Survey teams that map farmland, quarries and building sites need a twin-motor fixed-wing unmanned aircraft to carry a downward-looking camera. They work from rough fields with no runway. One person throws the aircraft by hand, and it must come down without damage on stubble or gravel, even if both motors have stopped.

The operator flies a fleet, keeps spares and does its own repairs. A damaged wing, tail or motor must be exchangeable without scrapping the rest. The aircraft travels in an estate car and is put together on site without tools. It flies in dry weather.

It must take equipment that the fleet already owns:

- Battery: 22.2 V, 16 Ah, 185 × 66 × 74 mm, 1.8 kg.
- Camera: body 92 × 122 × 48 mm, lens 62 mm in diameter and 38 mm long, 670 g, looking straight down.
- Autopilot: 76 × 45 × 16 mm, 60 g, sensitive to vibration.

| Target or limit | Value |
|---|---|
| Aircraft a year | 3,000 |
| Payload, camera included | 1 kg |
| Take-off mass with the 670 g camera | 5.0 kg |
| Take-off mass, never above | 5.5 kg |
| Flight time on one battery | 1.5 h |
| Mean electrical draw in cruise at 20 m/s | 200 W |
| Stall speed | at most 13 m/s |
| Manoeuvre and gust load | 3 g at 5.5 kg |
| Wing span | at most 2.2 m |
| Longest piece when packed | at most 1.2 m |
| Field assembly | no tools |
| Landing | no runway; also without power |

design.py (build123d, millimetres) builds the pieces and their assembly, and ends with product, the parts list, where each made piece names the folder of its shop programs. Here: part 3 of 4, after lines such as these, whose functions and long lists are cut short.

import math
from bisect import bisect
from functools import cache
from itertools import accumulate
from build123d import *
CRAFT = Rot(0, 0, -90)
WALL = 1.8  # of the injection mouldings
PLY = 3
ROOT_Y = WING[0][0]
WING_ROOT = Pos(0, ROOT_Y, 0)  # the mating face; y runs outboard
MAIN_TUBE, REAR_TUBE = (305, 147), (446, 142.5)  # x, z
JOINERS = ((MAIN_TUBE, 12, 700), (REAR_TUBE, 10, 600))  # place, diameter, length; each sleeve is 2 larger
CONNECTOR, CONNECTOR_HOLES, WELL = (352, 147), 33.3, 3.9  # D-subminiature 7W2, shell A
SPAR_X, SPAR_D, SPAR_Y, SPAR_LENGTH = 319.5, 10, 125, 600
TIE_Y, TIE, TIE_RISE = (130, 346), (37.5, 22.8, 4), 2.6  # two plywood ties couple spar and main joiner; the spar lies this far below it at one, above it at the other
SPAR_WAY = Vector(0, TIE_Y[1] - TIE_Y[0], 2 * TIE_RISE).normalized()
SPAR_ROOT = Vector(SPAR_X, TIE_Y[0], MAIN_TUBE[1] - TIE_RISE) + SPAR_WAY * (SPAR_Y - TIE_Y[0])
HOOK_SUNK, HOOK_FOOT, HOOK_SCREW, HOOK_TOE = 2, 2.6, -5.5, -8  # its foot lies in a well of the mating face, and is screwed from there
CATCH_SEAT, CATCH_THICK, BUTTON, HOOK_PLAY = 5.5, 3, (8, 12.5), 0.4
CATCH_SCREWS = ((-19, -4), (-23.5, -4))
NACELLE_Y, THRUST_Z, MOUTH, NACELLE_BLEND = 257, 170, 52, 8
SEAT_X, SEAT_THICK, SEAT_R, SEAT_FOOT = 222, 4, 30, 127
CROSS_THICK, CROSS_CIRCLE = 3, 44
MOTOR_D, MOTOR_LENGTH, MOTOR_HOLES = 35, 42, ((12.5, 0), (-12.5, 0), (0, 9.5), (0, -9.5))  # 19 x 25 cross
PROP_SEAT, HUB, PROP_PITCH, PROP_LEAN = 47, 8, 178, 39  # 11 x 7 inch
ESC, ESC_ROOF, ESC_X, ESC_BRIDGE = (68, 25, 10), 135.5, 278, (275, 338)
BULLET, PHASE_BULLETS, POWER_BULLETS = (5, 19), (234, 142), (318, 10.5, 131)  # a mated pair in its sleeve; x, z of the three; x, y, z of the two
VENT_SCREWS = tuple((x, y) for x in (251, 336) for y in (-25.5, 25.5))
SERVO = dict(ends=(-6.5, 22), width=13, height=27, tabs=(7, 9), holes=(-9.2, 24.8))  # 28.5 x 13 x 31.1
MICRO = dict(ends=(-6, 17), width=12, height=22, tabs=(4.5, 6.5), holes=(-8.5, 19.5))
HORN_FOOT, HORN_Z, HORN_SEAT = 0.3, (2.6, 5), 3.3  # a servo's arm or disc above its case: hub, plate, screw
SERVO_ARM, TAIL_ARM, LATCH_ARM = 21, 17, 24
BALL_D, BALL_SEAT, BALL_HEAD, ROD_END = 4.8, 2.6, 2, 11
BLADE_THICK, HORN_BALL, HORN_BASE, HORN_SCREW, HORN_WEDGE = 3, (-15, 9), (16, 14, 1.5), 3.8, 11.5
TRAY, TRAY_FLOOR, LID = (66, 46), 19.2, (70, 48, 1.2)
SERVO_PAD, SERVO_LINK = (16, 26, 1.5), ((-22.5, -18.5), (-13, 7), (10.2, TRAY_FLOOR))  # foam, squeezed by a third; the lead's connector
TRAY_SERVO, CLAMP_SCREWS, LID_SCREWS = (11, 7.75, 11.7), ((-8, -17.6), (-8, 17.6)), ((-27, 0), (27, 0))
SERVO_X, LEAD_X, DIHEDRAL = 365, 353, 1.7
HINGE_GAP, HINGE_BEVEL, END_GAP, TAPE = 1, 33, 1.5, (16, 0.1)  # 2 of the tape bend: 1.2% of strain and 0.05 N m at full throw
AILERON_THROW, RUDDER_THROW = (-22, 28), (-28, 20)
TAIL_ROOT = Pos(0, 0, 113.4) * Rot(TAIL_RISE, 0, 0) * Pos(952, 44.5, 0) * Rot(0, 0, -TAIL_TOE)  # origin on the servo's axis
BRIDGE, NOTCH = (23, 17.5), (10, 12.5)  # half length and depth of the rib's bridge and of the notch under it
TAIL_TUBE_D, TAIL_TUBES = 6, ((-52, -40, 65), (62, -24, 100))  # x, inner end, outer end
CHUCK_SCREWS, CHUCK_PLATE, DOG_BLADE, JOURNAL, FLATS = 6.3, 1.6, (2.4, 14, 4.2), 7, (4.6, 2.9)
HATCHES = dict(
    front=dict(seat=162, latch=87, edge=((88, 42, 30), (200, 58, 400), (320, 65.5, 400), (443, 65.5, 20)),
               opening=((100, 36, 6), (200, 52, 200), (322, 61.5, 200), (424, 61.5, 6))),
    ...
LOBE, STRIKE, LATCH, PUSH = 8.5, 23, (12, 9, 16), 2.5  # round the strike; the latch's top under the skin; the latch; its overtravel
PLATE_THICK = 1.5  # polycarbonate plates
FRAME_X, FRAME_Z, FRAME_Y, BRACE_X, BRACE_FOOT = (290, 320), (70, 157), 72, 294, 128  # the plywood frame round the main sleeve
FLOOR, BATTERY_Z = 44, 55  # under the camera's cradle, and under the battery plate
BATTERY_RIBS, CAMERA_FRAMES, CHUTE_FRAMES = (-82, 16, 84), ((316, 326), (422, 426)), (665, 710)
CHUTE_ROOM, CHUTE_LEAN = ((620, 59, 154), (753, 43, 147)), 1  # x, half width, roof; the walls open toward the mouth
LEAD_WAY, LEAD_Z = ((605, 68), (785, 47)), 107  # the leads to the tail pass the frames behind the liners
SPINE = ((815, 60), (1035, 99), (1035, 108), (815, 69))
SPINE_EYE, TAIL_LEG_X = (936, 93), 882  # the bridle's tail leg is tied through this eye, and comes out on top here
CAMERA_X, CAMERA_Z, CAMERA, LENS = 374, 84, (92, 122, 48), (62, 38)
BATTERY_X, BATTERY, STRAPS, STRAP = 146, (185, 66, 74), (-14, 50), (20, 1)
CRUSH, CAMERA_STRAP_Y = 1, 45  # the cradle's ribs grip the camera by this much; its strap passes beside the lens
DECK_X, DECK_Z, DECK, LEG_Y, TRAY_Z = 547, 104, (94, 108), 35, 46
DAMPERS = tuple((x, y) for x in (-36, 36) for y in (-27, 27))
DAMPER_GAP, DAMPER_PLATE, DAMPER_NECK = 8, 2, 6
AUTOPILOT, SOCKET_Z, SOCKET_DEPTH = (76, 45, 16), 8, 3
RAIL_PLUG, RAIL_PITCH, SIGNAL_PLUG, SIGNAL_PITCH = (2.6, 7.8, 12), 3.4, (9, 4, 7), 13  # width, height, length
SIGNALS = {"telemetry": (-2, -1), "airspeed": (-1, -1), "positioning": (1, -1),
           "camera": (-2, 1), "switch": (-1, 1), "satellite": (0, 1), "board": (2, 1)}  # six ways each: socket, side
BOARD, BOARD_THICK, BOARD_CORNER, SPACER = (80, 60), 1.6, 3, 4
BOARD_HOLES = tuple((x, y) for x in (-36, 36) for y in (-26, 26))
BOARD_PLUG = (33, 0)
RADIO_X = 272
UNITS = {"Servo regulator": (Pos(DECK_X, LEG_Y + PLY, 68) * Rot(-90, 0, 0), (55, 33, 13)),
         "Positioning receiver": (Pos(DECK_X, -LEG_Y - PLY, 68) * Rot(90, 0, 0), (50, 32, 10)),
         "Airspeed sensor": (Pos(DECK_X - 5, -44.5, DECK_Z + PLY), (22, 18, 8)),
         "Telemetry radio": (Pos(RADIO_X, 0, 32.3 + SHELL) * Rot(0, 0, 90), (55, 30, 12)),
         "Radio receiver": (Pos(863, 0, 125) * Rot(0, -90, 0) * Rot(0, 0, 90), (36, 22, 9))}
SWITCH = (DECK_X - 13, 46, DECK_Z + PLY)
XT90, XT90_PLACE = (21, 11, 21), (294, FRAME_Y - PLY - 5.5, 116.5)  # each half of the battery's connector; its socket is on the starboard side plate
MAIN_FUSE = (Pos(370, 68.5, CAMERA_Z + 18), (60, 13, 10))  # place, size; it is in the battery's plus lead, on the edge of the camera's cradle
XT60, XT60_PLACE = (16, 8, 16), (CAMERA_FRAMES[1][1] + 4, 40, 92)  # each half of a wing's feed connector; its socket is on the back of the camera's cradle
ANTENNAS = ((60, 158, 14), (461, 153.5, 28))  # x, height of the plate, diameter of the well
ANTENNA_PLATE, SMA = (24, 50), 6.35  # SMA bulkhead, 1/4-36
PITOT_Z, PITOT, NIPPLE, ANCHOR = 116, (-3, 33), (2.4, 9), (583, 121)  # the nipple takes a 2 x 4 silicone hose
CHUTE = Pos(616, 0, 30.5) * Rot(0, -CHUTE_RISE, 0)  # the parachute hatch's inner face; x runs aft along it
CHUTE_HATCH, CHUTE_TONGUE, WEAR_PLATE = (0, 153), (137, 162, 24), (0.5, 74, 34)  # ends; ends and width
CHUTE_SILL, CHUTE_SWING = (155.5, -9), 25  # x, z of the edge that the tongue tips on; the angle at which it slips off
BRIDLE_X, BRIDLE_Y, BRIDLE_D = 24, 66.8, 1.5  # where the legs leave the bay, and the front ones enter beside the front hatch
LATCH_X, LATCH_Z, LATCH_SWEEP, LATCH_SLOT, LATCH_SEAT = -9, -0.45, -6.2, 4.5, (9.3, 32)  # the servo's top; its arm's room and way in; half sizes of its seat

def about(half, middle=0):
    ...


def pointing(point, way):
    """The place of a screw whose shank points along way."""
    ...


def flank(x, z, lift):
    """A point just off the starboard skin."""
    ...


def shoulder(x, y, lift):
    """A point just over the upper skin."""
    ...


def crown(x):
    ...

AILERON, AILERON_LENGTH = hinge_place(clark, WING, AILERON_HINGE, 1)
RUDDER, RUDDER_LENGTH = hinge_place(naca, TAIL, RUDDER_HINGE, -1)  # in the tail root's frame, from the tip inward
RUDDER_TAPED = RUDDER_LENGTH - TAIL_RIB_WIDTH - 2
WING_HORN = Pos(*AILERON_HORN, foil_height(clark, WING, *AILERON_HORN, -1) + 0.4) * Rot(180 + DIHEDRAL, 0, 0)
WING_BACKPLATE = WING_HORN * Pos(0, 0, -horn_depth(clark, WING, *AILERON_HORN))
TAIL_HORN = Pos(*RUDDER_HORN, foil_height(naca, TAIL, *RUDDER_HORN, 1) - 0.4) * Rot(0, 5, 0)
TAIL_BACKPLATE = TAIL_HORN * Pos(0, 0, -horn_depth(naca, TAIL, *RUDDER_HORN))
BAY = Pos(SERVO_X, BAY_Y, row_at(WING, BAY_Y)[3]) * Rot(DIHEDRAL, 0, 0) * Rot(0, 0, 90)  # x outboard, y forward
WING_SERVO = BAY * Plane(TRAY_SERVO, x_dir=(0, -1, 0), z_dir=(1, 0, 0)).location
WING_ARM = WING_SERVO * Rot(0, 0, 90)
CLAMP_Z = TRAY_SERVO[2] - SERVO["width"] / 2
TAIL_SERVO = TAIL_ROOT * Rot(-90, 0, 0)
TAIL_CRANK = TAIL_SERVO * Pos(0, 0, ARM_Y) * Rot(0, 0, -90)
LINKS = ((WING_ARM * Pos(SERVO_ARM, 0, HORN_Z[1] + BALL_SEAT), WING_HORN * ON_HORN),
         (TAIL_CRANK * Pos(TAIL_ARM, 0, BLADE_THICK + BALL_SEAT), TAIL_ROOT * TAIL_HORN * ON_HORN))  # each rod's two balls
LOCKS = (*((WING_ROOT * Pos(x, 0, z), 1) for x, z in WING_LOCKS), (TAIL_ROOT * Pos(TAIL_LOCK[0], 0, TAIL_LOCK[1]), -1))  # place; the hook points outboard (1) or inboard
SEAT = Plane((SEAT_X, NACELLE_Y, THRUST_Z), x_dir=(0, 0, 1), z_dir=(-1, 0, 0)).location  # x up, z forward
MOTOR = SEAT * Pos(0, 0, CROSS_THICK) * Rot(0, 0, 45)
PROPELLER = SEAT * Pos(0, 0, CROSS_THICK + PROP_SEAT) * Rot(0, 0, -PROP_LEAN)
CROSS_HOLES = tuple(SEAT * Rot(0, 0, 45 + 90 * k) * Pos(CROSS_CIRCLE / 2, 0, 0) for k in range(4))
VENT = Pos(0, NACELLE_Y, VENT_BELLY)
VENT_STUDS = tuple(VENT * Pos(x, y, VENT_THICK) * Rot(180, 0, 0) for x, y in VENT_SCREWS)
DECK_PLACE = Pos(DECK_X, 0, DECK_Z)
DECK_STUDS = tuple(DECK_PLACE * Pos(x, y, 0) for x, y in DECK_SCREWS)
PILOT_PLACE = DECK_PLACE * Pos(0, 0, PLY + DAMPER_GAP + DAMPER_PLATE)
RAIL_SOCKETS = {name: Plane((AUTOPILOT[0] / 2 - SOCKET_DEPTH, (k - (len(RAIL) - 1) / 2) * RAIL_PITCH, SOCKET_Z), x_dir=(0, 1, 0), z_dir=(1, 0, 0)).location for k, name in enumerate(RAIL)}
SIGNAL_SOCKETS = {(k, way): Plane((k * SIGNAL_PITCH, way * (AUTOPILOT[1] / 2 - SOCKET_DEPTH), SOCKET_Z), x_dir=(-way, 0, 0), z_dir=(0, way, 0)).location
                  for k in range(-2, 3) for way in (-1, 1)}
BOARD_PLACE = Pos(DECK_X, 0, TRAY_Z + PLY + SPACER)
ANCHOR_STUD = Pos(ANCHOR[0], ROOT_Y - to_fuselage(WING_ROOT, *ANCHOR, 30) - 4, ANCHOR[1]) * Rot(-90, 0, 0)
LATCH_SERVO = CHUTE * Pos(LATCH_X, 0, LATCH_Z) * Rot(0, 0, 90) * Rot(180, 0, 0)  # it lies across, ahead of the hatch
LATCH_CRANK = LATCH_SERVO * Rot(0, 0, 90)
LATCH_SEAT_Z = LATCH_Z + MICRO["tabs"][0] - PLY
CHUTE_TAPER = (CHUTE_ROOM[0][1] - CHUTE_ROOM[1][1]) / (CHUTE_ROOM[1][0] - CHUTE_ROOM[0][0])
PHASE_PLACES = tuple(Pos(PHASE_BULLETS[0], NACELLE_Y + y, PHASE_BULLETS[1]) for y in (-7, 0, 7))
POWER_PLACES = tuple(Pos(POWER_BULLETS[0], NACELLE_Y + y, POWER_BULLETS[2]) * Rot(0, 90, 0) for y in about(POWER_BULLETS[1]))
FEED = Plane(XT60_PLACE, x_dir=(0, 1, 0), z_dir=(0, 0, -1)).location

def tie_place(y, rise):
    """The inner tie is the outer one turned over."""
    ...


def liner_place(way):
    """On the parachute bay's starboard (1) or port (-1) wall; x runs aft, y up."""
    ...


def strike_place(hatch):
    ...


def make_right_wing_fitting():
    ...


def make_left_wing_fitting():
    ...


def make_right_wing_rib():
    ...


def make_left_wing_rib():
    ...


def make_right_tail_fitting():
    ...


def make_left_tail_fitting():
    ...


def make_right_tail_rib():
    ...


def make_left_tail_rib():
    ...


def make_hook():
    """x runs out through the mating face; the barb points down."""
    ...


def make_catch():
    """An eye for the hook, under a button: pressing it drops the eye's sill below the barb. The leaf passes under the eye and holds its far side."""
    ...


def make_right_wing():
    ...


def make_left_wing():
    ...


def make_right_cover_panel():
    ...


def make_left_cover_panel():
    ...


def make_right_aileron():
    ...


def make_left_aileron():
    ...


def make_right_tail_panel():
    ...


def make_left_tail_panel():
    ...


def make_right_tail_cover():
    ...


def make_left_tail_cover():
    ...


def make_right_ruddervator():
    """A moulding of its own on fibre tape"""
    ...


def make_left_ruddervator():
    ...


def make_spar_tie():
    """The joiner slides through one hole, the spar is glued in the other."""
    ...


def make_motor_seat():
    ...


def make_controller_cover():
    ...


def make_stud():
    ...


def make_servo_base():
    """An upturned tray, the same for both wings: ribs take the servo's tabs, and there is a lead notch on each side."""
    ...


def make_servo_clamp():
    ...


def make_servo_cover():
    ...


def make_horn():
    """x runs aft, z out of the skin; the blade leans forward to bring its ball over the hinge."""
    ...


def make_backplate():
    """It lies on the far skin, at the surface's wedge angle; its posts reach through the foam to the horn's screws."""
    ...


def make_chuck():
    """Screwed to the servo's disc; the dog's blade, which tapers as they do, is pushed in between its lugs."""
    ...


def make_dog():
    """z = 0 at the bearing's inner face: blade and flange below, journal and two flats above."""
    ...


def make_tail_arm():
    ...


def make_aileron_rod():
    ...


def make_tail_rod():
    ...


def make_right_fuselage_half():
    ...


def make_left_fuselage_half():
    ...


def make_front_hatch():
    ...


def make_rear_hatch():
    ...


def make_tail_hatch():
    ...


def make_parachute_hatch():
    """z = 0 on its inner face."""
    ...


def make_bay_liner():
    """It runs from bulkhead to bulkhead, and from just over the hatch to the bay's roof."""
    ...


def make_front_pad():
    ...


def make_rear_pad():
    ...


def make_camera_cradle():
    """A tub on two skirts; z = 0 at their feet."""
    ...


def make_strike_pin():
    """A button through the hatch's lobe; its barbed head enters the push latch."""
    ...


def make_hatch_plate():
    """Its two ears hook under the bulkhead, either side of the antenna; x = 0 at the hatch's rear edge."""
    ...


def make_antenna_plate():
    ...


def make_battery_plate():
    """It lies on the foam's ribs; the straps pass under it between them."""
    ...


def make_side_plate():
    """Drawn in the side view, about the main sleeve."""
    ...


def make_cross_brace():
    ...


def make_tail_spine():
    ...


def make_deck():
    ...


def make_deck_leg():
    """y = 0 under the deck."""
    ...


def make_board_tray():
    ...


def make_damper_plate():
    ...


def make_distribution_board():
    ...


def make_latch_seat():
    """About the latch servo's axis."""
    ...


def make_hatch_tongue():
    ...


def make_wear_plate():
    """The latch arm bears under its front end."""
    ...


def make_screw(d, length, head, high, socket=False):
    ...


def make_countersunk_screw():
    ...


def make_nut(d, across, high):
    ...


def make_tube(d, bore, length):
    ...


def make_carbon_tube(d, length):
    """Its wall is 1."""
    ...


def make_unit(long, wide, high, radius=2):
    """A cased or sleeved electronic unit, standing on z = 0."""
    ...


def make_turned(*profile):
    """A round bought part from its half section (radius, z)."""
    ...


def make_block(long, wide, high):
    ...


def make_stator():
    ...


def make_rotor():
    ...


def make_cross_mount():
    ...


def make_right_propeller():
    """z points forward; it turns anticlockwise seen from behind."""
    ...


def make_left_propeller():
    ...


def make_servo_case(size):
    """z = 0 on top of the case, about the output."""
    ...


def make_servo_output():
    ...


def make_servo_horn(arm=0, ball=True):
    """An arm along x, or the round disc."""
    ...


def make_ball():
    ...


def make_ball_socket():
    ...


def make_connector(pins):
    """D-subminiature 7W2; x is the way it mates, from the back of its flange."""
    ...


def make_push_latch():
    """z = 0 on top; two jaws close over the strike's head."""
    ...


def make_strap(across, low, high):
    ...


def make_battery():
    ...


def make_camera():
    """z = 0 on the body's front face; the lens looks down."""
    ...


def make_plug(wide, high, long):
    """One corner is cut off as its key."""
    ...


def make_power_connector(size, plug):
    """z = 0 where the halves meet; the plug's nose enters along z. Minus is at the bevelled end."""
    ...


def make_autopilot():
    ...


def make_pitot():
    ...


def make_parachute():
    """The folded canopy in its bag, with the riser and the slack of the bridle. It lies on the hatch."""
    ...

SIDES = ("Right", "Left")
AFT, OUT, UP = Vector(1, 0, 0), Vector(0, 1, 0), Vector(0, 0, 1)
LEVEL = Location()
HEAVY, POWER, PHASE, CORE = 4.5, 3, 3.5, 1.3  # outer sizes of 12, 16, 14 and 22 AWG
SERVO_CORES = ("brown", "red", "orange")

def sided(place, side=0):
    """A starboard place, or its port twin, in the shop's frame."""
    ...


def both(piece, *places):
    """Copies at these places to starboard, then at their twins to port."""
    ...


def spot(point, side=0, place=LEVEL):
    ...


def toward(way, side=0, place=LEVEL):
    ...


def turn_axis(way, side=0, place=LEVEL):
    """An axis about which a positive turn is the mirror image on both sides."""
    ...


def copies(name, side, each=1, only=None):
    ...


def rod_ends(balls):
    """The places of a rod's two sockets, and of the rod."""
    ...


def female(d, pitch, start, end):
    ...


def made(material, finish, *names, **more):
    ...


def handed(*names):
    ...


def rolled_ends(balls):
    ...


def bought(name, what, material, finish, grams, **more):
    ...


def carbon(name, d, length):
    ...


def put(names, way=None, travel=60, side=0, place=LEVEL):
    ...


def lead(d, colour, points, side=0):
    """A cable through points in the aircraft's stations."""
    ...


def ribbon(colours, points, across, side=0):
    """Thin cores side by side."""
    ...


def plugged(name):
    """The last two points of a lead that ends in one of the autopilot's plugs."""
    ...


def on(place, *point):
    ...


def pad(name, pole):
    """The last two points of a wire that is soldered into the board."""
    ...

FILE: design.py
def side_joins(side):
    hand, pairs = SIDES[side], []
    half, wing, panel, tail = (f"{hand} {name}-1" for name in ("fuselage half", "wing", "cover panel", "tail panel"))
    def one(name):
        return copies(name, side)[0]
    pairs += [(half, other) for other in ("Main sleeve-1", "Rear sleeve-1", one("Side plate"), "Tail spine-1", "Antenna plate-1", "Antenna plate-2",
                                          "Latch seat-1", "Camera cradle-1", "Battery plate-1", "Pitot tube-1", "Front pad-1", "Rear pad-1",
                                          "Telemetry radio-1", "Radio receiver-1", one("Bay liner"),
                                          "Push latch-1", "Push latch-2", "Push latch-3", f"{hand} wing fitting-1", f"{hand} tail fitting-1",
                                          *copies("Stud", side, 7, (4, 5, 6)))]
    pairs += [(one("Side plate"), "Cross brace-1"), (one("Side plate"), "Main sleeve-1"), (one("Deck leg"), "Deck-1"), (one("Deck leg"), "Board tray-1"),
              (f"{hand} wing fitting-1", "Main sleeve-1"), (f"{hand} wing fitting-1", "Rear sleeve-1"), (one("Feed socket"), "Camera cradle-1")]
    pairs += [(holder, tie) for holder in (wing, one("Wing spar")) for tie in copies("Spar tie", side, 2)]
    pairs += [(wing, other) for other in (panel, f"{hand} wing rib-1", one("Wing spar"), one("Motor seat"), one("Servo base"),
                                          one("Aileron tape"), *copies("Stud", side, 7, (0, 1)))]
    pairs += [(panel, other) for other in (one("Speed controller"), one("Throttle connector"), *copies("Stud", side, 7, (2, 3)))]
    pairs += [(one("Servo base"), one("Servo pad")), (one("Servo base"), one("Servo connector"))]
    pairs += [(holder, one(tube)) for holder in (tail, f"{hand} tail rib-1") for tube in ("Front tail tube", "Rear tail tube")]
    pairs += [(tail, f"{hand} tail rib-1"), (tail, f"{hand} tail cover-1"), (tail, one("Ruddervator tape")),
              (one("Aileron tape"), f"{hand} aileron-1"), (one("Ruddervator tape"), f"{hand} ruddervator-1")]
    return ([[*pair, "glue"] for pair in pairs]
            + [[hook, catch, "snap"] for hook, catch in zip(copies("Hook", side, 3), copies("Catch", side, 3))]
            + [[one("Feed plug"), one("Feed socket"), "press"]]
            + [[nut, one("Motor seat"), "press"] for nut in copies("Tee nut", side, 4)])


def side_bodies(side):
    hand, low = SIDES[side], SIDES[side].lower()
    def ball(k):
        return [*copies("Ball", side, 4, [k]), *copies("Ball screw", side, 4, [k]), *copies("Ball nut", side, 4, [k])]
    def horn(k):
        return [*copies("Horn", side, 2, [k]), *copies("Backplate", side, 2, [k]), *copies("Horn screw", side, 4, (2 * k, 2 * k + 1))]
    return {f"{low} propeller": [f"{hand} propeller-1", *copies("Motor rotor", side), *copies("Spinner nut", side)],
            f"{low} aileron arm": [*copies("Aileron servo output", side), *copies("Servo arm", side), *copies("Spline screw", side, 2, [0]), *ball(0)],
            f"{low} aileron rod": [*copies("Aileron rod", side), *copies("Ball socket", side, 4, (0, 1))],
            f"{low} aileron": [f"{hand} aileron-1", *horn(0), *ball(1)],
            f"{low} tail crank": [*copies("Tail servo output", side), *copies("Servo disc", side), *copies("Spline screw", side, 2, [1]),
                                  *copies("Chuck", side), *copies("Chuck screw", side, 2), *copies("Dog", side),
                                  *copies("Tail arm", side), *copies("Arm screw", side), *ball(2)],
            f"{low} tail rod": [*copies("Tail rod", side), *copies("Ball socket", side, 4, (2, 3))],
            f"{low} ruddervator": [f"{hand} ruddervator-1", *horn(1), *ball(3)]}


def servo_throw(servo, hinge, balls, throw):
    """The servo's angles that give a surface its throws: the rod keeps its length."""
    def swung(axis, ball, angle):
        return axis.position + (ball.position - axis.position).rotate(Axis((0, 0, 0), axis.direction), angle)
    length, angles = (balls[1].position - balls[0].position).length, []
    for angle in throw:
        horn = swung(hinge, balls[1], angle)
        angles.append(min((a / 2 for a in range(-120, 121)), key=lambda a: abs((swung(servo, balls[0], a) - horn).length - length)))
    return sorted(angles)


def side_joints(side):
    low = SIDES[side].lower()
    joints = [{"name": f"{low} propeller", "type": "hinge", "on": "frame", "moves": f"{low} propeller", "at": spot((0, 0, 20), side, MOTOR), "axis": turn_axis(AFT, side)}]
    for surface, crank, link, servo, hinge, way, length, balls, throw, tape in (
            ("aileron", "aileron arm", "aileron rod", WING_SERVO, AILERON, OUT, AILERON_LENGTH, LINKS[0], AILERON_THROW, "Aileron tape"),
            ("ruddervator", "tail crank", "tail rod", TAIL_SERVO, TAIL_ROOT * RUDDER, -OUT, RUDDER_LENGTH, LINKS[1], RUDDER_THROW, "Ruddervator tape")):
        swing = servo_throw(Axis(servo.position, Plane(servo).z_dir), Axis(hinge.position, Plane(hinge).y_dir * way.Y), balls, throw)
        joints += [{"name": f"{low} {surface} servo", "type": "hinge", "on": "frame", "moves": f"{low} {crank}",
                    "at": spot((0, 0, 0), side, servo), "axis": turn_axis(UP, side, servo), "range": swing},
                   # The range is the share of a ball link's own that the linkage needs
                   {"name": f"{low} {link}", "type": "ball", "on": f"{low} {crank}", "moves": f"{low} {link}",
                    "at": spot((0, 0, 0), side, balls[0]), "axis": turn_axis(UP, side, balls[0]), "range": {"tilt": [-8, 8], "lean": [-8, 8], "turn": [-50, 50]}},
                   {"name": f"{low} {surface}", "type": "hinge", "on": "frame", "moves": f"{low} {surface}", "at": spot((0, length / 2, TAPE[1] / 2), side, hinge),
                    "axis": turn_axis(way, side, hinge), "range": list(throw), "flexes": copies(tape, side)[0]}]
    return joints


def linkage_steps(side, k, name, way, place):
    """A rod with its two ball ends is made up aside, and screwed to its arm and horn. The nylon sockets grip its threads; half turns of one set the neutral."""
    balls, (sockets, _) = LINKS[k], rod_ends(LINKS[k])
    group = f"{SIDES[side].lower()} {name.lower()}"
    ends = [[*copies("Ball socket", side, 4, [n]), *copies("Ball", side, 4, [n])] for n in (2 * k, 2 * k + 1)]
    steps = [{"group": group, "steps": [put(copies(name, side)), *(put(end, -AFT, 15, side, socket) for end, socket in zip(ends, sockets))]},
             put("@" + group, way, 40, side, place)]
    for n, ball in zip((2 * k, 2 * k + 1), balls):
        steps += [put(copies("Ball screw", side, 4, [n]), UP, 12, side, ball), put(copies("Ball nut", side, 4, [n]), -UP, 4, side, ball)]
    return steps


def horn_steps(side, k, place):
    return [put(copies("Backplate", side, 2, [k]), -UP, 20, side, place), put(copies("Horn", side, 2, [k]), UP, 20, side, place),
            put(copies("Horn screw", side, 4, (2 * k, 2 * k + 1)), UP, 20, side, place)]


def fitting_steps(side):
    hand, low = SIDES[side], SIDES[side].lower()
    return [{"group": f"{low} wing fitting", "steps": [
                put(f"{hand} wing fitting-1"), put(copies("Hook", side, 3, (0, 1)), OUT, 20, side), put(copies("Hook screw", side, 3, (0, 1)), OUT, 30, side),
                put(copies("Wing socket", side), OUT, 20, side), put(copies("Connector screw", side, 4, (0, 1)), OUT, 20, side)]},
            put(f"@{low} wing fitting", OUT, 50, side),
            {"group": f"{low} tail fitting", "steps": [
                put(f"{hand} tail fitting-1"), put(copies("Catch", side, 3, [2]), -OUT, 30, side, TAIL_ROOT),
                put(copies("Catch screw", side, 6, (4, 5)), -OUT, 30, side, TAIL_ROOT)]},
            put(f"@{low} tail fitting", OUT, 50, side, TAIL_ROOT),
            put([*copies("Tail servo case", side), *copies("Tail servo output", side)], OUT, 50, side, TAIL_ROOT),
            *(put(copies(name, side, *which), OUT, 30, side, TAIL_ROOT) for name, *which in (
                ("Tail servo screw", 2), ("Servo disc", 1), ("Spline screw", 2, [1]), ("Chuck", 1), ("Chuck screw", 2))),
            put(copies("Stud", side, 7, (4, 5)), UP, 100, side), put(copies("Stud", side, 7, [6]), OUT, 30, side),
            put(copies("Anchor washer", side), OUT, 20, side), put(copies("Anchor screw", side), OUT, 20, side)]


def wing_steps(side):
    hand, low = SIDES[side], SIDES[side].lower()
    def below(name, each=1, place=LEVEL):
        return put(copies(name, side, each), -UP, 50, side, place)
    return [{"group": f"{low} wing", "steps": [
                put(f"{hand} wing-1"),
                {"group": f"{low} motor seat", "steps": [put(copies("Motor seat", side)), put(copies("Tee nut", side, 4), AFT, 15, side)]},
                put(f"@{low} motor seat", -UP, 100, side),
                {"group": f"{low} spar", "steps": [put(copies("Wing spar", side)), put(copies("Spar tie", side, 2, [1]), -SPAR_WAY, 240, side),
                                                   put(copies("Spar tie", side, 2, [0]), -SPAR_WAY, 20, side)]},
                put(f"@{low} spar", -UP, 50, side),  # a joiner lines the ties up with the rib while the glue sets
                put(f"{hand} cover panel-1", -UP, 50, side),  # the leads are laid in their channels first
                put(copies("Stud", side, 7, range(4)), -UP, 30, side), below("Servo base", 1, BAY), below("Servo pad", 1, BAY), below("Servo connector", 1, BAY),
                {"group": f"{low} wing rib", "steps": [
                    put(f"{hand} wing rib-1"),
                    {"put": copies("Catch", side, 3, (0, 1)), "path": [toward((0, 0, -5.7)), toward((0, 30, 0), side)]},
                    put(copies("Catch screw", side, 6, range(4)), OUT, 30, side),
                    put(copies("Wing plug", side), -OUT, 20, side), put(copies("Connector screw", side, 4, (2, 3)), -OUT, 20, side)]},
                put(f"@{low} wing rib", -OUT, 30, side),
                put(f"{hand} aileron-1", AFT, 80, side), put(copies("Aileron tape", side), UP, 20, side, AILERON), *horn_steps(side, 0, WING_HORN),
                {"group": f"{low} aileron servo", "steps": [
                    put([*copies("Aileron servo case", side), *copies("Aileron servo output", side)]),
                    put(copies("Servo arm", side), UP, 10, side, WING_ARM), put(copies("Spline screw", side, 2, [0]), UP, 10, side, WING_ARM)]},
                put(f"@{low} aileron servo", -UP, 50, side, BAY),
                below("Servo clamp", 1, BAY), below("Clamp screw", 2, BAY), below("Servo cover", 1, BAY), below("Servo cover screw", 2, BAY),
                *linkage_steps(side, 0, "Aileron rod", -UP, BAY),
                {"group": f"{low} motor", "steps": [put([*copies("Motor stator", side), *copies("Motor rotor", side)]),
                                                    put(copies("Cross mount", side), AFT, 15, side), put(copies("Cross screw", side, 4), AFT, 15, side)]},
                put(f"@{low} motor", -AFT, 60, side), put(copies("Motor screw", side, 4), -AFT, 60, side),
                below("Phase bullets", 3), below("Speed controller"), below("Power bullets", 2), below("Throttle connector"),
                below("Controller cover"), below("Controller cover screw", 4)]},
            put(f"@{low} wing", OUT, 280, side),
            put(f"{hand} propeller-1", -AFT, 30, side), put(copies("Spinner nut", side), -AFT, 20, side)]


def tail_steps(side):
    hand, low = SIDES[side], SIDES[side].lower()
    def along(names, way, travel=30):
        return put(names, way, travel, side, TAIL_ROOT)
    return [{"group": f"{low} tail", "steps": [
                put(f"{hand} tail panel-1"), along(f"{hand} tail cover-1", -UP),
                along([*copies("Front tail tube", side), *copies("Rear tail tube", side)], -OUT, 110),
                {"group": f"{low} tail rib", "steps": [
                    put(f"{hand} tail rib-1"), along(copies("Hook", side, 3, [2]), -OUT), along(copies("Hook screw", side, 3, [2]), -OUT),
                    along(copies("Dog", side), -OUT), along(copies("Tail arm", side), OUT), along(copies("Arm screw", side), OUT)]},
                along(f"@{low} tail rib", -OUT, 80), along(f"{hand} ruddervator-1", AFT, 80),
                put(copies("Ruddervator tape", side), UP, 20, side, TAIL_ROOT * RUDDER), *horn_steps(side, 1, TAIL_ROOT * TAIL_HORN),
                *linkage_steps(side, 1, "Tail rod", UP, TAIL_ROOT)]},
            along(f"@{low} tail", OUT, 60)]


def hatch_steps(k, name):
    hatch = HATCHES[name]
    steps = [put(f"{name.title()} hatch-1"), put(f"Strike pin-{k + 1}", UP, 40), *([put("Hatch plate-1", -UP, 20)] if name == "front" else [])]
    swing = {"at": spot((hatch["edge"][-1][0], 0, hatch["seat"])), "axis": toward(OUT), "angle": 6 if name == "front" else 14}
    return [{"group": f"{name} hatch", "steps": steps}, {"put": [f"@{name} hatch"], "turn": swing, "path": [toward((-12, 0, 3)), toward((0, 0, 60))]}]


def side_cables(side):
    """From the board and the autopilot to the wing's connector, and from there to controller, motor and servo; to the tail servo."""
    x, z = CONNECTOR
    inner, outer = ROOT_Y - WELL - 9, ROOT_Y + WELL + 9
    front, back, level = ESC_X - ESC[0] / 2, ESC_X + ESC[0] / 2, ESC_ROOF - ESC[2] / 2
    (feed_x, feed_y, feed_z), long = XT60_PLACE, BULLET[1]
    cables = []
    for pole, (colour, bullets) in enumerate(zip(("red", "black"), POWER_PLACES)):
        way = 1 - 2 * pole
        y, across = feed_y - 3.6 * way, bullets.position.Y
        cables += [lead(POWER, colour, [(feed_x, y, feed_z - XT60[2]), (feed_x + 3, y, 67), (feed_x + 16, y - 2, 60), (490, 22 - 3 * way, 66),
                                        (522, 18 - 4 * way, 70), *pad("right wing", pole)], side),
                   lead(POWER, colour, [(x + 8 * way, inner, z), (x + 8 * way, 78, z), (x + 20 + 8 * way, 66, z - 4 - 2 * way), (405, 66, 131 - 2 * way),
                                        (feed_x - 3, 60, 129 - 2 * way), (feed_x + 1, y + 3, 120 - way), (feed_x, y, feed_z + XT60[2])], side),
                   lead(POWER, colour, [(x + 8 * way, outer, z), (x + 6 * way - 1, 132, z), (339 + 2 * way, 170, z), (339 + 2 * way, 212, z), (356 - 2 * way, 230 - 2 * way, z - 2),
                                        (376 - 5 * way, across - 8, 137), (364 - 3 * way, across, level + 1), (345, across, level), on(bullets, 0, 0, long)], side),
                   lead(POWER, colour, [on(bullets, 0, 0, 0), (back, across, level)], side)]
    for k, bullets in enumerate(PHASE_PLACES):  # the motor's leads lie in a loop, so that the bullets can be drawn out through the bay
        y, near, rise = bullets.position.Y, NACELLE_Y + 1.8 * (k - 1), 2.1 if k == 1 else -1
        cables += [lead(PHASE, "black", [(front, y, level), (front - 7, y, level + 3.5), on(bullets, 0, 0, 0)], side),
                   lead(PHASE, "black", [on(bullets, 0, 0, long), (238, y, 168), (250, y, 171), (268, y, 171), (278, y, 181), (266, y, 192), (240, y, 191.5),
                                         (SEAT_X + 2, near, 191.5 + rise), (SEAT_X - 7, near, THRUST_Z + MOTOR_D / 2)], side)]
    link_x, (link_out, link_in), link_z = sum(SERVO_LINK[0]) / 2, SERVO_LINK[1], sum(SERVO_LINK[2]) / 2
    for name, d, shift in (("right aileron", 2.5, 1.3), ("right throttle", 2, -1.3)):
        cables.append(lead(d, "grey", [(x + shift, inner, z), (x + shift, 78, z), *((u, v, w + shift) for u, v, w in (
            (x + 20, 65, z + 1), (405, 65, 138), (440, 57, 128), (480, 50, 127), (580, 46, 125), (606, 36, 125), (609, 23, 125))), *plugged(name)], side))
    return [*cables,
            *ribbon(("black", "white"), [(x - 2, outer, z + 1), (x - 4, 132, z + 3), (336, 170, z + 3.5), (336, 214, z + 3.5), (358, 235, z + 2), (375, 248, 139),
                                         (363, NACELLE_Y, level + 1), (POWER_BULLETS[0] + 19, NACELLE_Y, level)], UP, side),
            *ribbon(("black", "white"), [(POWER_BULLETS[0] - 1, NACELLE_Y, level), (back, NACELLE_Y, level)], UP, side),
            *ribbon(SERVO_CORES, [(x + 2, outer, z), (LEAD_X, 170, 150), (LEAD_X, 360, 151), (LEAD_X, 466, 150.5), on(BAY, -27, 13, link_z),
                                   on(BAY, link_x - 1, 12, link_z), on(BAY, link_x, link_in, link_z)], UP, side),
            *ribbon(SERVO_CORES, [*(on(BAY, link_x, y, v) for y, v in ((link_out, link_z), (-19, 11), (-14, 6.5), (5, 6.5))),
                                   on(BAY, link_x + 1, 11, 9), on(WING_SERVO, -4, 0, -SERVO["height"])], OUT, side),
            *ribbon(SERVO_CORES, [*tail_run("right tail", 1, 3), (800, 16, 105), (858, 6, 99), (925, 6, 102), (941, 6, 114), on(TAIL_SERVO, -2, 0, -SERVO["height"])], UP, side)]

def parachute_lines():
    """The bridle is of 2 kN line. Two front legs, 720 long, are tied round the main sleeve, and a tail leg, 900 from the skin, through the spine's eye.
    They meet the riser at a ring in the pack, which rises to 700 above the back and 5 ahead of the balance point: the aircraft hangs level.
    Stowed, all three run down the starboard flank into the bay. A loop of braided cord stays under each washer. A turn of weaker thread ties the legs to it,
    and parts when the canopy pulls; a new one is tied on by hand.
    The hatch's tether draws the pack out. The legs lie on the skin without a groove"""
    def front_leg():
        return [(MAIN_TUBE[0], BRIDLE_Y, MAIN_TUBE[1] + JOINERS[0][1] / 2 + 1), (MAIN_TUBE[0], BRIDLE_Y, 166), shoulder(MAIN_TUBE[0] + 3, BRIDLE_Y, 1),
                *(shoulder(u, 68.5, 1) for u in (322, 380, 440, 490, 545)), flank(566, 150, 1), flank(578, 136, 1)]
    def into_bay(shift):
        return [flank(637 + shift, 41, 1.2), *(on(CHUTE, BRIDLE_X + shift, y, 1) for y in (68.5, 60, 52))]
    def down_flank(shift):
        return [*(flank(u + shift, v, 1.2) for u, v in ((591, 122), (601, 104), (612, 86), (623, 68), (632, 52))), *into_bay(shift)]
    def to_port(points):
        return [(u, -v, w) for u, v, w in points]
    over = [flank(592, 138, 1), flank(602, 150, 1), shoulder(611, 52, 1), shoulder(613, 26, 1)]
    tied = flank(ANCHOR[0] + 2, 130, 1)
    loop = [on(ANCHOR_STUD, *point) for point in ((1.8, -3, 0.6), (1.8, -3.35, 4), (0, -6.5, 4.4), (-1.8, -3.35, 4), (-1.8, -3, 0.6))]
    starboard = [*front_leg(), tied, *down_flank(-1.8)]
    port_leg = [*to_port([*front_leg(), tied, *over]), shoulder(613, 0, 1), *reversed(over), *down_flank(0)]
    eye, top = Vector(SPINE_EYE[0], 0, SPINE_EYE[1]), Vector(TAIL_LEG_X, 0, crown(TAIL_LEG_X))
    tail = [eye, *(eye + (top - eye) * share for share in (0.5, 0.85, 0.95)), *(shoulder(u, v, 1) for u, v in ((877, 2), (868, 20), (852, 27), (800, 27), (760, 30))),
            *(flank(u, v, 1.2) for u, v in ((730, 152), (700, 128), (674, 98), (654, 70), (644, 53))), *into_bay(1.8)]
    tether = lead(BRIDLE_D, "white", [on(CHUTE, *point) for point in ((WEAR_PLATE[1] - 12, 0, -PLY), (65, 0, 0.8), (78, 0, 0.8), (88, 2, -4), (110, 6, -5), (124, 8, 0.2))])
    for point in tether["through"][:4]:
        point[0] = "parachute hatch"
    return [*(lead(BRIDLE_D, "white", leg) for leg in (starboard, port_leg, tail)), tether,
            *(lead(0.5, "white", points, side) for side in (0, 1) for points in (loop, [loop[2], tied]))]


def tail_run(name, way, gap):
    """From a plug on the autopilot's rail to the tail bay, a gap behind the parachute bay's starboard (1) or port (-1) liner."""
    (front, wide, _), (back, narrow, _) = CHUTE_ROOM
    return [*plugged(name)[::-1], (607, way * 20, 119), (608, way * 46, LEAD_Z + 2), (front - 4, way * (wide + gap - 1), LEAD_Z),
            *((x, way * (half + gap), LEAD_Z) for x in (front + 8, *CHUTE_FRAMES, back) for half in [wide - (x - front) * CHUTE_TAPER]), (778, way * (narrow + gap - 10), LEAD_Z)]


def fuselage_cables():
    cables, (link_x, link_y, link_z), leg, end = [], XT90_PLACE, LEG_Y + PLY, BATTERY_X + BATTERY[0] / 2
    fuse = [on(MAIN_FUSE[0], x, 0, MAIN_FUSE[1][2] / 2) for x in about(MAIN_FUSE[1][0] / 2)]  # its two ends
    for pole, colour in enumerate(("red", "black")):
        way = 1 - 2 * pole
        z = link_z - 2.6 * way  # plus is the lower, toward its fuse
        cables += [lead(HEAVY, colour, [(end, -20, z), (end + 14, -12, z), (end + 15, 18, z), (250, 46, z), (259, link_y - 2, z), (link_x - XT90[2], link_y, z)]),
                   *([] if pole else [lead(HEAVY, colour, [(link_x + XT90[2], link_y, z), fuse[0]])]),
                   lead(HEAVY, colour, [*([(link_x + XT90[2], link_y, z), (330, 66, z), (418, 66, z)] if pole else [fuse[1]]), (450, 56, z - 3), (478, 28, z - 8), (484 + 2 * way, 12 + 4 * way, 86),
                                        (499, 6 * way - 4, 72), *pad("battery", pole)]),
                   lead(2.2, colour, [*pad("regulator", pole)[::-1], (DECK_X + 11, 22 + 4 * pole, 70 - 4 * pole), (DECK_X + 13, leg - 6, 73 - 5 * pole), (DECK_X + 13, leg, 73 - 5 * pole)]),
                   *(lead(1.8, colour, [(DECK_X + 22, leg, high + way), (DECK_X + 27, 29, high + 1 + way), (596, 22, high + 7 + way), (607 + way, y, 106),
                                        *(Vector(point) + UP * (1.3 * way) for point in plugged(name))])
                     for name, y, high in (("right supply", 17, 80), ("left supply", -12, 75)))]
    (nose, nose_z, _), (mid, mid_z, _) = ANTENNAS
    hose = [(x, y, PITOT_Z) for x, y in ((PITOT[1], 0), (44, -11), (45, -30), (58, -44), (120, -58), (290, -65), (418, -66))]
    return cables + [
        lead(4, "clear", [*hose, (470, -58, 115), (515, -47, 113), (DECK_X - 16, -44.5, 111)]),  # the sensor's other port reads the bay's air
        lead(2.5, "grey", [on(BOARD_PLACE, *BOARD_PLUG, BOARD_THICK + 4), (586, 4, 70), (600, 22, 92), (600, 38, 112), (586, 41, 122), *plugged("board")]),
        lead(2, "black", [(nose, 0, nose_z - 10), (nose, -6, 142), (63, -28, 141), (72, -44, 130), (110, -50, 100), (180, -48, 74), (226, -47, 66),
                          (RADIO_X - 6, -40, 47), (RADIO_X, -27.5, 42)]),
        lead(2, "grey", [(RADIO_X + 15, -15, 42), (296, -30, 50), (301, -54, 80), (308, -63, 116), (326, -64.5, 126), (418, -64.5, 126), (445, -52, 120), (485, -42, 122),
                         (510, -40, 126), *plugged("telemetry")]),
        lead(2, "black", [(mid, 0, mid_z - 10), (mid, 0, 131), (469, -10, 118), (484, -22, 102), (505, -27, 88), (523, -30, 78), (DECK_X - 18, -leg, 75)]),
        *ribbon(("red", "yellow", "green", "black"), [(DECK_X + 20, -leg, 76), (DECK_X + 26, -29, 78), (596, -26, 88), (600, -36, 110), (586, -42, 122), (566, -40, 125),
                                                      *plugged("positioning")], (AFT + UP / 2).normalized()),
        lead(2, "black", [(DECK_X, 30, 141), (DECK_X, 39, 139), (DECK_X, 40, 129), *plugged("satellite")]),
        lead(1.6, "grey", [(DECK_X - 9, -41, DECK_Z + PLY + 8), (DECK_X - 11, -39, 122), *plugged("airspeed")]),
        lead(1.6, "grey", [(SWITCH[0], SWITCH[1] - 6, 112), (SWITCH[0], 36, 118), *plugged("switch")]),
        lead(1.6, "black", [(CAMERA_X + CAMERA[0] / 2, 26, 122), (440, 26, 122), (485, 38, 128), (510, 39, 127), *plugged("camera")]),
        *ribbon(SERVO_CORES, [*tail_run("radio", -1, 5), (800, -20, 114), (838, -3, 124), (854, -1.5, 125)], UP),
        *ribbon(SERVO_CORES, [*plugged("latch")[::-1], (610, 2, 114), (607, 8, 70), on(LATCH_SERVO, 12, 0, -MICRO["height"])], OUT)]


if __name__ == "__main__":
    tapping, short_screw, connector_screw = make_screw(2, 8, 3.8, 1.66), make_screw(1.7, 5, 3.2, 1.41), make_screw(2.5, 8, 4.8, 2.07)
    servo_case, output, spline_screw = make_servo_case(SERVO), make_servo_output(), make_screw(2, 5, 4, 1.6)
    ball_places = [ball for link in LINKS for ball in link]
    horns, backplates = (WING_HORN, TAIL_ROOT * TAIL_HORN), (WING_BACKPLATE, TAIL_ROOT * TAIL_BACKPLATE)
    connector = WING_ROOT * Pos(CONNECTOR[0], 0, CONNECTOR[1])
    socket, plug = connector * Pos(0, -WELL, 0) * Rot(0, 0, 90), connector * Pos(0, WELL, 0) * Rot(0, 0, -90)
    chuck = TAIL_SERVO * Pos(0, 0, HORN_Z[1])
    pilot_z = PLY + DAMPER_GAP + DAMPER_PLATE
    battery, xt90 = Pos(BATTERY_X, 0, BATTERY_Z + WALL), Plane(XT90_PLACE, x_dir=UP, z_dir=AFT).location
    antennas = [Pos(x, 0, z) for x, z, _ in ANTENNAS]
    across = Rot(-90, 0, 0)  # turns a tube's axis along Y
    damper = make_turned((0, -2), (4.2, -2, 0.8), (4.2, 0), (3, 0), (3, PLY), (4.5, PLY), (6.5, PLY + DAMPER_GAP / 2, 3), (4.5, PLY + DAMPER_GAP), (3, PLY + DAMPER_GAP),
                         (3, pilot_z), (4.2, pilot_z), (4.2, pilot_z + 2, 0.8), (0, pilot_z + 2))
    units = {name: CRAFT * place * make_unit(*size) for name, (place, size) in UNITS.items()}
    sma_top = PLATE_THICK + 8
    servo_link = make_block(*(high - low for low, high in SERVO_LINK))
    bullets = make_turned((0, 0), (BULLET[0] / 2, 0, 0.7), (BULLET[0] / 2, BULLET[1], 0.7), (0, BULLET[1]))
    assembly = Compound(children=[
        CRAFT * make_right_fuselage_half(),  # Right fuselage half-1
        CRAFT * make_left_fuselage_half(),  # Left fuselage half-1
        CRAFT * make_right_wing(),  # Right wing-1
        CRAFT * make_left_wing(),  # Left wing-1
        CRAFT * make_right_cover_panel(),  # Right cover panel-1
        CRAFT * make_left_cover_panel(),  # Left cover panel-1
        CRAFT * make_right_aileron(),  # Right aileron-1
        CRAFT * make_left_aileron(),  # Left aileron-1
        sided(TAIL_ROOT) * make_right_tail_panel(),  # Right tail panel-1
        sided(TAIL_ROOT, 1) * make_left_tail_panel(),  # Left tail panel-1
        sided(TAIL_ROOT) * make_right_tail_cover(),  # Right tail cover-1
        sided(TAIL_ROOT, 1) * make_left_tail_cover(),  # Left tail cover-1
        sided(TAIL_ROOT) * make_right_ruddervator(),  # Right ruddervator-1
        sided(TAIL_ROOT, 1) * make_left_ruddervator(),  # Left ruddervator-1
        CRAFT * make_front_hatch(),  # Front hatch-1
        CRAFT * make_rear_hatch(),  # Rear hatch-1
        CRAFT * make_tail_hatch(),  # Tail hatch-1
        CRAFT * CHUTE * make_parachute_hatch(),  # Parachute hatch-1
        CRAFT * make_front_pad(),  # Front pad-1
        CRAFT * make_rear_pad(),  # Rear pad-1
        *both(make_block(TAPE[0], AILERON_LENGTH, TAPE[1]), AILERON * Pos(0, AILERON_LENGTH / 2, 0)),  # Aileron tape
        *both(make_block(TAPE[0], RUDDER_TAPED, TAPE[1]), TAIL_ROOT * RUDDER * Pos(0, RUDDER_TAPED / 2, 0)),  # Ruddervator tape

        sided(WING_ROOT) * make_right_wing_fitting(),  # Right wing fitting-1
        sided(WING_ROOT, 1) * make_left_wing_fitting(),  # Left wing fitting-1
        sided(WING_ROOT) * make_right_wing_rib(),  # Right wing rib-1
        sided(WING_ROOT, 1) * make_left_wing_rib(),  # Left wing rib-1
        sided(TAIL_ROOT) * make_right_tail_fitting(),  # Right tail fitting-1
        sided(TAIL_ROOT, 1) * make_left_tail_fitting(),  # Left tail fitting-1
        sided(TAIL_ROOT) * make_right_tail_rib(),  # Right tail rib-1
        sided(TAIL_ROOT, 1) * make_left_tail_rib(),  # Left tail rib-1
        *both(make_hook(), *(lock * Rot(0, 0, 90 * way) for lock, way in LOCKS)),  # Hook
        *both(tapping, *(lock * pointing((0, -way * HOOK_SUNK, HOOK_SCREW), OUT * -way) for lock, way in LOCKS)),  # Hook screw
        *both(make_catch(), *(lock * Pos(0, way * (CATCH_SEAT + CATCH_THICK / 2), 0) for lock, way in LOCKS)),  # Catch
        *both(tapping, *(lock * pointing((x, way * (CATCH_SEAT + CATCH_THICK), z), OUT * -way) for lock, way in LOCKS for x, z in CATCH_SCREWS)),  # Catch screw
        # The port pair is turned over, so that contact A1 lies forward on both sides
        *[sided(socket, side) * Rot(180 * side, 0, 0) * make_connector(False) for side in (0, 1)],  # Wing socket
        *[sided(plug, side) * Rot(180 * side, 0, 0) * make_connector(True) for side in (0, 1)],  # Wing plug
        *both(connector_screw, *(half * pointing((0.8, y, 0), -AFT) for half in (socket, plug) for y in about(CONNECTOR_HOLES / 2))),  # Connector screw
        CRAFT * Pos(MAIN_TUBE[0], -ROOT_Y, MAIN_TUBE[1]) * across * make_carbon_tube(JOINERS[0][1] + 2, 2 * ROOT_Y),  # Main sleeve-1
        CRAFT * Pos(REAR_TUBE[0], -ROOT_Y, REAR_TUBE[1]) * across * make_carbon_tube(JOINERS[1][1] + 2, 2 * ROOT_Y),  # Rear sleeve-1
        CRAFT * Pos(MAIN_TUBE[0], -JOINERS[0][2] / 2, MAIN_TUBE[1]) * across * make_carbon_tube(*JOINERS[0][1:]),  # Main joiner-1
        CRAFT * Pos(REAR_TUBE[0], -JOINERS[1][2] / 2, REAR_TUBE[1]) * across * make_carbon_tube(*JOINERS[1][1:]),  # Rear joiner-1
        *both(make_carbon_tube(SPAR_D, SPAR_LENGTH), pointing(SPAR_ROOT, -SPAR_WAY)),  # Wing spar
        *[CRAFT * tie_place(way * y, rise) * make_spar_tie() for way in (1, -1) for y, rise in zip(TIE_Y, (-1, 1))],  # Spar tie
        *both(make_carbon_tube(TAIL_TUBE_D, TAIL_TUBES[0][2] - TAIL_TUBES[0][1]), TAIL_ROOT * Pos(*TAIL_TUBES[0][:2]) * across),  # Front tail tube
        *both(make_carbon_tube(TAIL_TUBE_D, TAIL_TUBES[1][2] - TAIL_TUBES[1][1]), TAIL_ROOT * Pos(*TAIL_TUBES[1][:2]) * across),  # Rear tail tube

        *both(make_motor_seat(), SEAT * Pos(0, 0, -SEAT_THICK)),  # Motor seat
        *both(make_turned((1.5, -0.8), (4.4, -0.8), (4.4, 0), (2.18, 0), (2.18, 3.8), (1.5, 3.8)), *(hole * Pos(0, 0, -SEAT_THICK) for hole in CROSS_HOLES)),  # Tee nut
        *both(make_cross_mount(), MOTOR),  # Cross mount
        *both(make_countersunk_screw(), *(MOTOR * pointing((x, y, -CROSS_THICK), UP) for x, y in MOTOR_HOLES)),  # Cross screw
        *both(make_screw(3, 8, 5.7, 1.65, True), *(hole * Pos(0, 0, CROSS_THICK) for hole in CROSS_HOLES)),  # Motor screw
        *both(make_stator(), MOTOR),  # Motor stator
        *both(make_rotor(), MOTOR),  # Motor rotor
        sided(PROPELLER) * make_right_propeller(),  # Right propeller-1
        sided(PROPELLER, 1) * make_left_propeller(),  # Left propeller-1
        *both(make_turned((3, 0), (7, 0), (7, 5, 8), (1.5, 12, 1.5), (0, 12), (0, 8), (3, 8)), PROPELLER * Pos(0, 0, HUB)),  # Spinner nut
        *both(make_unit(*ESC, 3), Pos(ESC_X, NACELLE_Y, ESC_ROOF) * Rot(180, 0, 0)),  # Speed controller
        *both(bullets, *PHASE_PLACES),  # Phase bullets
        *both(bullets, *POWER_PLACES),  # Power bullets
        *both(servo_link, Pos(POWER_BULLETS[0] + 9, NACELLE_Y, ESC_ROOF) * Rot(180, 0, 90)),  # Throttle connector
        *both(make_controller_cover(), VENT),  # Controller cover
        *both(tapping, *(VENT * pointing((x, y, 0), UP) for x, y in VENT_SCREWS)),  # Controller cover screw
        *both(make_stud(), *VENT_STUDS, *(place for place in DECK_STUDS if place.position.Y > 0), ANCHOR_STUD),  # Stud

        *both(make_servo_base(), BAY),  # Servo base
        *both(make_block(*SERVO_PAD), BAY * Pos(CLAMP_SCREWS[0][0] + 2, 0, TRAY_FLOOR - SERVO_PAD[2])),  # Servo pad
        *both(servo_link, BAY * Pos(sum(SERVO_LINK[0]) / 2, sum(SERVO_LINK[1]) / 2, SERVO_LINK[2][0])),  # Servo connector
        *both(servo_case, WING_SERVO),  # Aileron servo case
        *both(output, WING_ARM),  # Aileron servo output
        *both(make_servo_horn(SERVO_ARM), WING_ARM),  # Servo arm
        *both(make_servo_clamp(), BAY * Pos(CLAMP_SCREWS[0][0], 0, CLAMP_Z)),  # Servo clamp
        *both(tapping, *(BAY * pointing((x, y, CLAMP_Z - WALL), UP) for x, y in CLAMP_SCREWS)),  # Clamp screw
        *both(make_servo_cover(), BAY),  # Servo cover
        *both(tapping, *(BAY * pointing((x, y, 0), UP) for x, y in LID_SCREWS)),  # Servo cover screw
        *both(servo_case, TAIL_SERVO),  # Tail servo case
        *both(output, TAIL_SERVO),  # Tail servo output
        *both(make_servo_horn(), TAIL_SERVO),  # Servo disc
        *both(spline_screw, WING_ARM * Pos(0, 0, HORN_SEAT), TAIL_SERVO * Pos(0, 0, HORN_SEAT)),  # Spline screw
        *both(tapping, *(TAIL_SERVO * Pos(x, 0, -SERVO["tabs"][0]) for x in SERVO["holes"])),  # Tail servo screw
        *both(make_chuck(), chuck),  # Chuck
        *both(short_screw, *(chuck * Pos(x, 0, CHUCK_PLATE) for x in about(CHUCK_SCREWS))),  # Chuck screw
        *both(make_dog(), TAIL_SERVO * Pos(0, 0, NOTCH[1])),  # Dog
        *both(make_tail_arm(), TAIL_CRANK),  # Tail arm
        *both(tapping, TAIL_CRANK * Pos(0, 0, BLADE_THICK + 1.5)),  # Arm screw
        *both(make_horn(), *horns),  # Horn
        *both(make_backplate(), *backplates),  # Backplate
        *both(tapping, *(horn * Pos(0, y, HORN_BASE[2]) for horn in horns for y in about(HORN_SCREW))),  # Horn screw
        *both(make_ball(), *ball_places),  # Ball
        *both(make_ball_socket(), *(place for link in LINKS for place in rod_ends(link)[0])),  # Ball socket
        *both(make_screw(2, 10, 3.8, 2, True), *(ball * Pos(0, 0, BALL_HEAD) for ball in ball_places)),  # Ball screw
        *both(make_nut(2, 4, 2.2), *(ball * pointing((0, 0, -BALL_SEAT - thick), UP) for ball, thick in zip(ball_places, (HORN_Z[1] - HORN_Z[0], *[BLADE_THICK] * 3)))),  # Ball nut
        *both(make_aileron_rod(), rod_ends(LINKS[0])[1]),  # Aileron rod
        *both(make_tail_rod(), rod_ends(LINKS[1])[1]),  # Tail rod

        *[CRAFT * Pos(MAIN_TUBE[0], y, MAIN_TUBE[1]) * Rot(90, 0, 0) * make_side_plate() for y in (FRAME_Y, PLY - FRAME_Y)],  # Side plate
        CRAFT * Plane.YZ.offset(BRACE_X).location * Pos(0, BRACE_FOOT) * make_cross_brace(),  # Cross brace-1
        CRAFT * Pos(SPINE[0][0], PLY / 2, SPINE[0][1]) * Rot(90, 0, 0) * make_tail_spine(),  # Tail spine-1
        CRAFT * Pos(BATTERY_X, 0, BATTERY_Z) * make_battery_plate(),  # Battery plate-1
        CRAFT * battery * make_battery(),  # Battery-1
        *[CRAFT * battery * Pos(x, 0, 0) * make_strap(BATTERY[1], -WALL, BATTERY[2]) for x in STRAPS],  # Battery strap
        CRAFT * xt90 * make_power_connector(XT90, False),  # Battery socket-1
        CRAFT * xt90 * make_power_connector(XT90, True),  # Battery plug-1
        CRAFT * MAIN_FUSE[0] * make_unit(*MAIN_FUSE[1]),  # Main fuse-1
        *both(make_power_connector(XT60, False), FEED),  # Feed socket
        *both(make_power_connector(XT60, True), FEED),  # Feed plug
        CRAFT * Pos(CAMERA_X, 0, FLOOR) * make_camera_cradle(),  # Camera cradle-1
        CRAFT * Pos(CAMERA_X, 0, CAMERA_Z) * make_camera(),  # Camera-1
        CRAFT * Pos(CAMERA_X + 4, CAMERA_STRAP_Y, CAMERA_Z) * Rot(0, 0, 90) * make_strap(CAMERA[0] - 8, -5, CAMERA[2]),  # Camera strap-1
        CRAFT * DECK_PLACE * make_deck(),  # Deck-1
        *[CRAFT * DECK_PLACE * Pos(0, y, 0) * Rot(90, 0, 0) * make_deck_leg() for y in (LEG_Y + PLY, -LEG_Y)],  # Deck leg
        *[CRAFT * place * Pos(0, 0, PLY) * make_screw(2, 10, 3.8, 1.66) for place in DECK_STUDS],  # Deck screw
        CRAFT * Pos(DECK_X, 0, TRAY_Z) * make_board_tray(),  # Board tray-1
        CRAFT * BOARD_PLACE * make_distribution_board(),  # Distribution board-1
        *[CRAFT * BOARD_PLACE * Pos(x, y, -SPACER) * make_tube(5, 2.7, SPACER) for x, y in BOARD_HOLES],  # Board spacer
        *[CRAFT * BOARD_PLACE * Pos(x, y, BOARD_THICK) * make_screw(2.5, 12, 5, 2.1) for x, y in BOARD_HOLES],  # Board screw
        *[CRAFT * BOARD_PLACE * pointing((x, y, -SPACER - PLY), UP) * make_nut(2.5, 5, 2.75) for x, y in BOARD_HOLES],  # Board nut
        *[CRAFT * DECK_PLACE * Pos(x, y, 0) * damper for x, y in DAMPERS],  # Damper
        CRAFT * DECK_PLACE * Pos(0, 0, PLY + DAMPER_GAP) * make_damper_plate(),  # Damper plate-1
        CRAFT * PILOT_PLACE * make_autopilot(),  # Autopilot-1
        *[CRAFT * PILOT_PLACE * place * make_plug(*RAIL_PLUG) for place in RAIL_SOCKETS.values()],  # Rail plug
        *[CRAFT * PILOT_PLACE * SIGNAL_SOCKETS[key] * make_plug(*SIGNAL_PLUG) for key in SIGNALS.values()],  # Signal plug
        CRAFT * PILOT_PLACE * Pos(0, 0, AUTOPILOT[2]) * make_turned((0, 0), (30, 0, 2), (30, 14, 6), (12, 17, 40), (0, 17)),  # Satellite receiver-1
        units["Servo regulator"],  # Servo regulator-1
        units["Positioning receiver"],  # Positioning receiver-1
        units["Airspeed sensor"],  # Airspeed sensor-1
        CRAFT * Pos(SWITCH) * make_turned((0, 0), (6, 0), (6, 9), (3.5, 9), (3.5, 12, 1), (0, 12)),  # Safety switch-1
        units["Telemetry radio"],  # Telemetry radio-1
        units["Radio receiver"],  # Radio receiver-1
        CRAFT * Pos(PITOT[0], 0, PITOT_Z) * Rot(0, 90, 0) * make_pitot(),  # Pitot tube-1
        *[CRAFT * place * make_antenna_plate() for place in antennas],  # Antenna plate
        *[CRAFT * place * make_turned((0, -10), (2, -10), (2, -2), (4.5, -2), (4.5, 0), (SMA / 2, 0), (SMA / 2, sma_top), (0, sma_top)) for place in antennas],  # Antenna jack
        *[CRAFT * place * Pos(0, 0, PLATE_THICK) * make_nut(SMA, 8, 2) for place in antennas],  # Antenna nut
        CRAFT * antennas[0] * make_turned((SMA / 2, 4), (6.5, 4), (6.5, 40), (5.5, 42), (5.5, 70), (2.6, 210, 2), (0, 210), (0, sma_top), (SMA / 2, sma_top)),  # Whip antenna-1
        CRAFT * antennas[1] * make_turned((SMA / 2, 4), (13.7, 4), (13, 68, 2.5), (0, 68), (0, sma_top), (SMA / 2, sma_top)),  # Helix antenna-1
        *[CRAFT * strike_place(hatch) * make_strike_pin() for hatch in HATCHES.values()],  # Strike pin
        *[CRAFT * strike_place(hatch) * Pos(0, 0, -STRIKE) * make_push_latch() for hatch in HATCHES.values()],  # Push latch
        CRAFT * Pos(HATCHES["front"]["edge"][-1][0], 0, HATCHES["front"]["seat"] - PLATE_THICK) * make_hatch_plate(),  # Hatch plate-1

        CRAFT * make_parachute(),  # Parachute-1
        *[CRAFT * liner_place(way) * make_bay_liner() for way in (1, -1)],  # Bay liner
        *both(make_tube(7, 2.2, 0.6), ANCHOR_STUD),  # Anchor washer
        *both(tapping, ANCHOR_STUD * Pos(0, 0, 0.6)),  # Anchor screw
        CRAFT * CHUTE * Pos(0, 0, CHUTE_SILL[1] + 0.1) * make_hatch_tongue(),  # Hatch tongue-1
        CRAFT * CHUTE * Pos(0, 0, -PLY) * make_wear_plate(),  # Wear plate-1
        CRAFT * CHUTE * Pos(LATCH_X, 0, LATCH_SEAT_Z) * Rot(0, 0, 90) * make_latch_seat(),  # Latch seat-1
        CRAFT * LATCH_SERVO * make_servo_case(MICRO),  # Latch servo case-1
        CRAFT * LATCH_CRANK * output,  # Latch servo output-1
        CRAFT * LATCH_CRANK * make_servo_horn(LATCH_ARM, False),  # Latch arm-1
        CRAFT * LATCH_CRANK * Pos(0, 0, HORN_SEAT) * spline_screw,  # Latch arm screw-1
        *[CRAFT * LATCH_SERVO * pointing((x, 0, -MICRO["tabs"][1]), UP) * make_screw(2, 8, 4, 1.6) for x in MICRO["holes"]],  # Latch servo screw
        *[CRAFT * LATCH_SERVO * Pos(x, 0, PLY - MICRO["tabs"][0]) * make_nut(2, 4, 1.6) for x in MICRO["holes"]],  # Latch servo nut
    ])

    BLACK, WHITE = "black plastic", "#f2f3f7 plastic"
    MOTOR_NAME = "outrunner brushless motor 2820, 550 rpm/V, 22.2 V 450 W, on two ball bearings, sensorless"
    SERVO_NAME = "digital metal-gear servo with potentiometer, 6 V 0.37 N m"
    MICRO_NAME = "micro metal-gear servo with potentiometer, 6 V 0.2 N m"
    sill = spot((CHUTE_SILL[0], 0, CHUTE_SILL[1]), 0, CHUTE)
    spline_thread = [female(2, 0.4, (0, 0, HORN_Z[0]), (0, 0, HORN_Z[0] - 6))]
    product = {
        "name": "Believer twin-motor fixed-wing mapping aircraft",
        "yearly": 3000,
        "pieces": {
            **made("foam", WHITE, *handed("fuselage half", "wing", "cover panel", "aileron", "tail panel", "tail cover", "ruddervator"),
                   "Front hatch", "Rear hatch", "Tail hatch", "Parachute hatch"),
            **made("foam", "black foam", "Front pad", "Rear pad", "Camera cradle"),  # EVA
            **made("ABS", BLACK, *handed("wing fitting", "wing rib", "tail fitting", "tail rib"),
                   "Controller cover", "Stud", "Servo base", "Servo clamp", "Servo cover", "Battery plate"),
            **made("acetal (POM)", BLACK, "Hook", "Catch", "Dog"),
            **made("PA6", BLACK, "Chuck", "Tail arm", "Horn", "Backplate", "Strike pin"),
            **made("PC", BLACK, "Antenna plate", "Hatch plate", "Damper plate"),
            **made("PC", "clear", "Bay liner"),
            **made("plywood", "birch", "Spar tie", "Motor seat", "Side plate", "Cross brace", "Tail spine", "Deck", "Deck leg", "Board tray", "Latch seat",
                   "Hatch tongue", "Wear plate"),
            **made("FR4", "#1f6b35 plastic", "Distribution board"),
            **made("stainless steel 304", "stainless steel", "Aileron rod", threads=rolled_ends(LINKS[0])),
            **made("stainless steel 304", "stainless steel", "Tail rod", threads=rolled_ends(LINKS[1])),
            **{name: {"bought": "TAPPING 2x8", "finish": "blackened steel"} for name in (
                "Hook screw", "Catch screw", "Controller cover screw", "Clamp screw", "Servo cover screw", "Tail servo screw", "Arm screw", "Horn screw")},
            "Anchor screw": {"bought": "TAPPING 2x8"}, "Deck screw": {"bought": "TAPPING 2x10"}, "Chuck screw": {"bought": "TAPPING 1.7x5"}, "Connector screw": {"bought": "TAPPING 2.5x8"},
            "Cross screw": {"bought": "ISO10642 M3x8, thread lock"}, "Motor screw": {"bought": "ISO7380 M3x8, thread lock"},
            "Ball screw": {"bought": "ISO4762 M2x10"}, "Ball nut": {"bought": "ISO10511 M2"},
            "Board screw": {"bought": "ISO7045 M2.5x12"}, "Board nut": {"bought": "ISO10511 M2.5"},
            "Latch servo screw": {"bought": "ISO7045 M2x8, thread lock"}, "Latch servo nut": {"bought": "ISO4032 M2"},
            **carbon("Main sleeve", JOINERS[0][1] + 2, 2 * ROOT_Y), **carbon("Rear sleeve", JOINERS[1][1] + 2, 2 * ROOT_Y),
            **carbon("Main joiner", *JOINERS[0][1:]), **carbon("Rear joiner", *JOINERS[1][1:]), **carbon("Wing spar", SPAR_D, SPAR_LENGTH),
            **carbon("Front tail tube", TAIL_TUBE_D, TAIL_TUBES[0][2] - TAIL_TUBES[0][1]), **carbon("Rear tail tube", TAIL_TUBE_D, TAIL_TUBES[1][2] - TAIL_TUBES[1][1]),
            **bought("Aileron tape", "glass-fibre hinge tape 16 x 0.1", "PET", WHITE, 0.8, flexible=True),
            **bought("Ruddervator tape", "glass-fibre hinge tape 16 x 0.1, short", "PET", WHITE, 0.7, flexible=True),
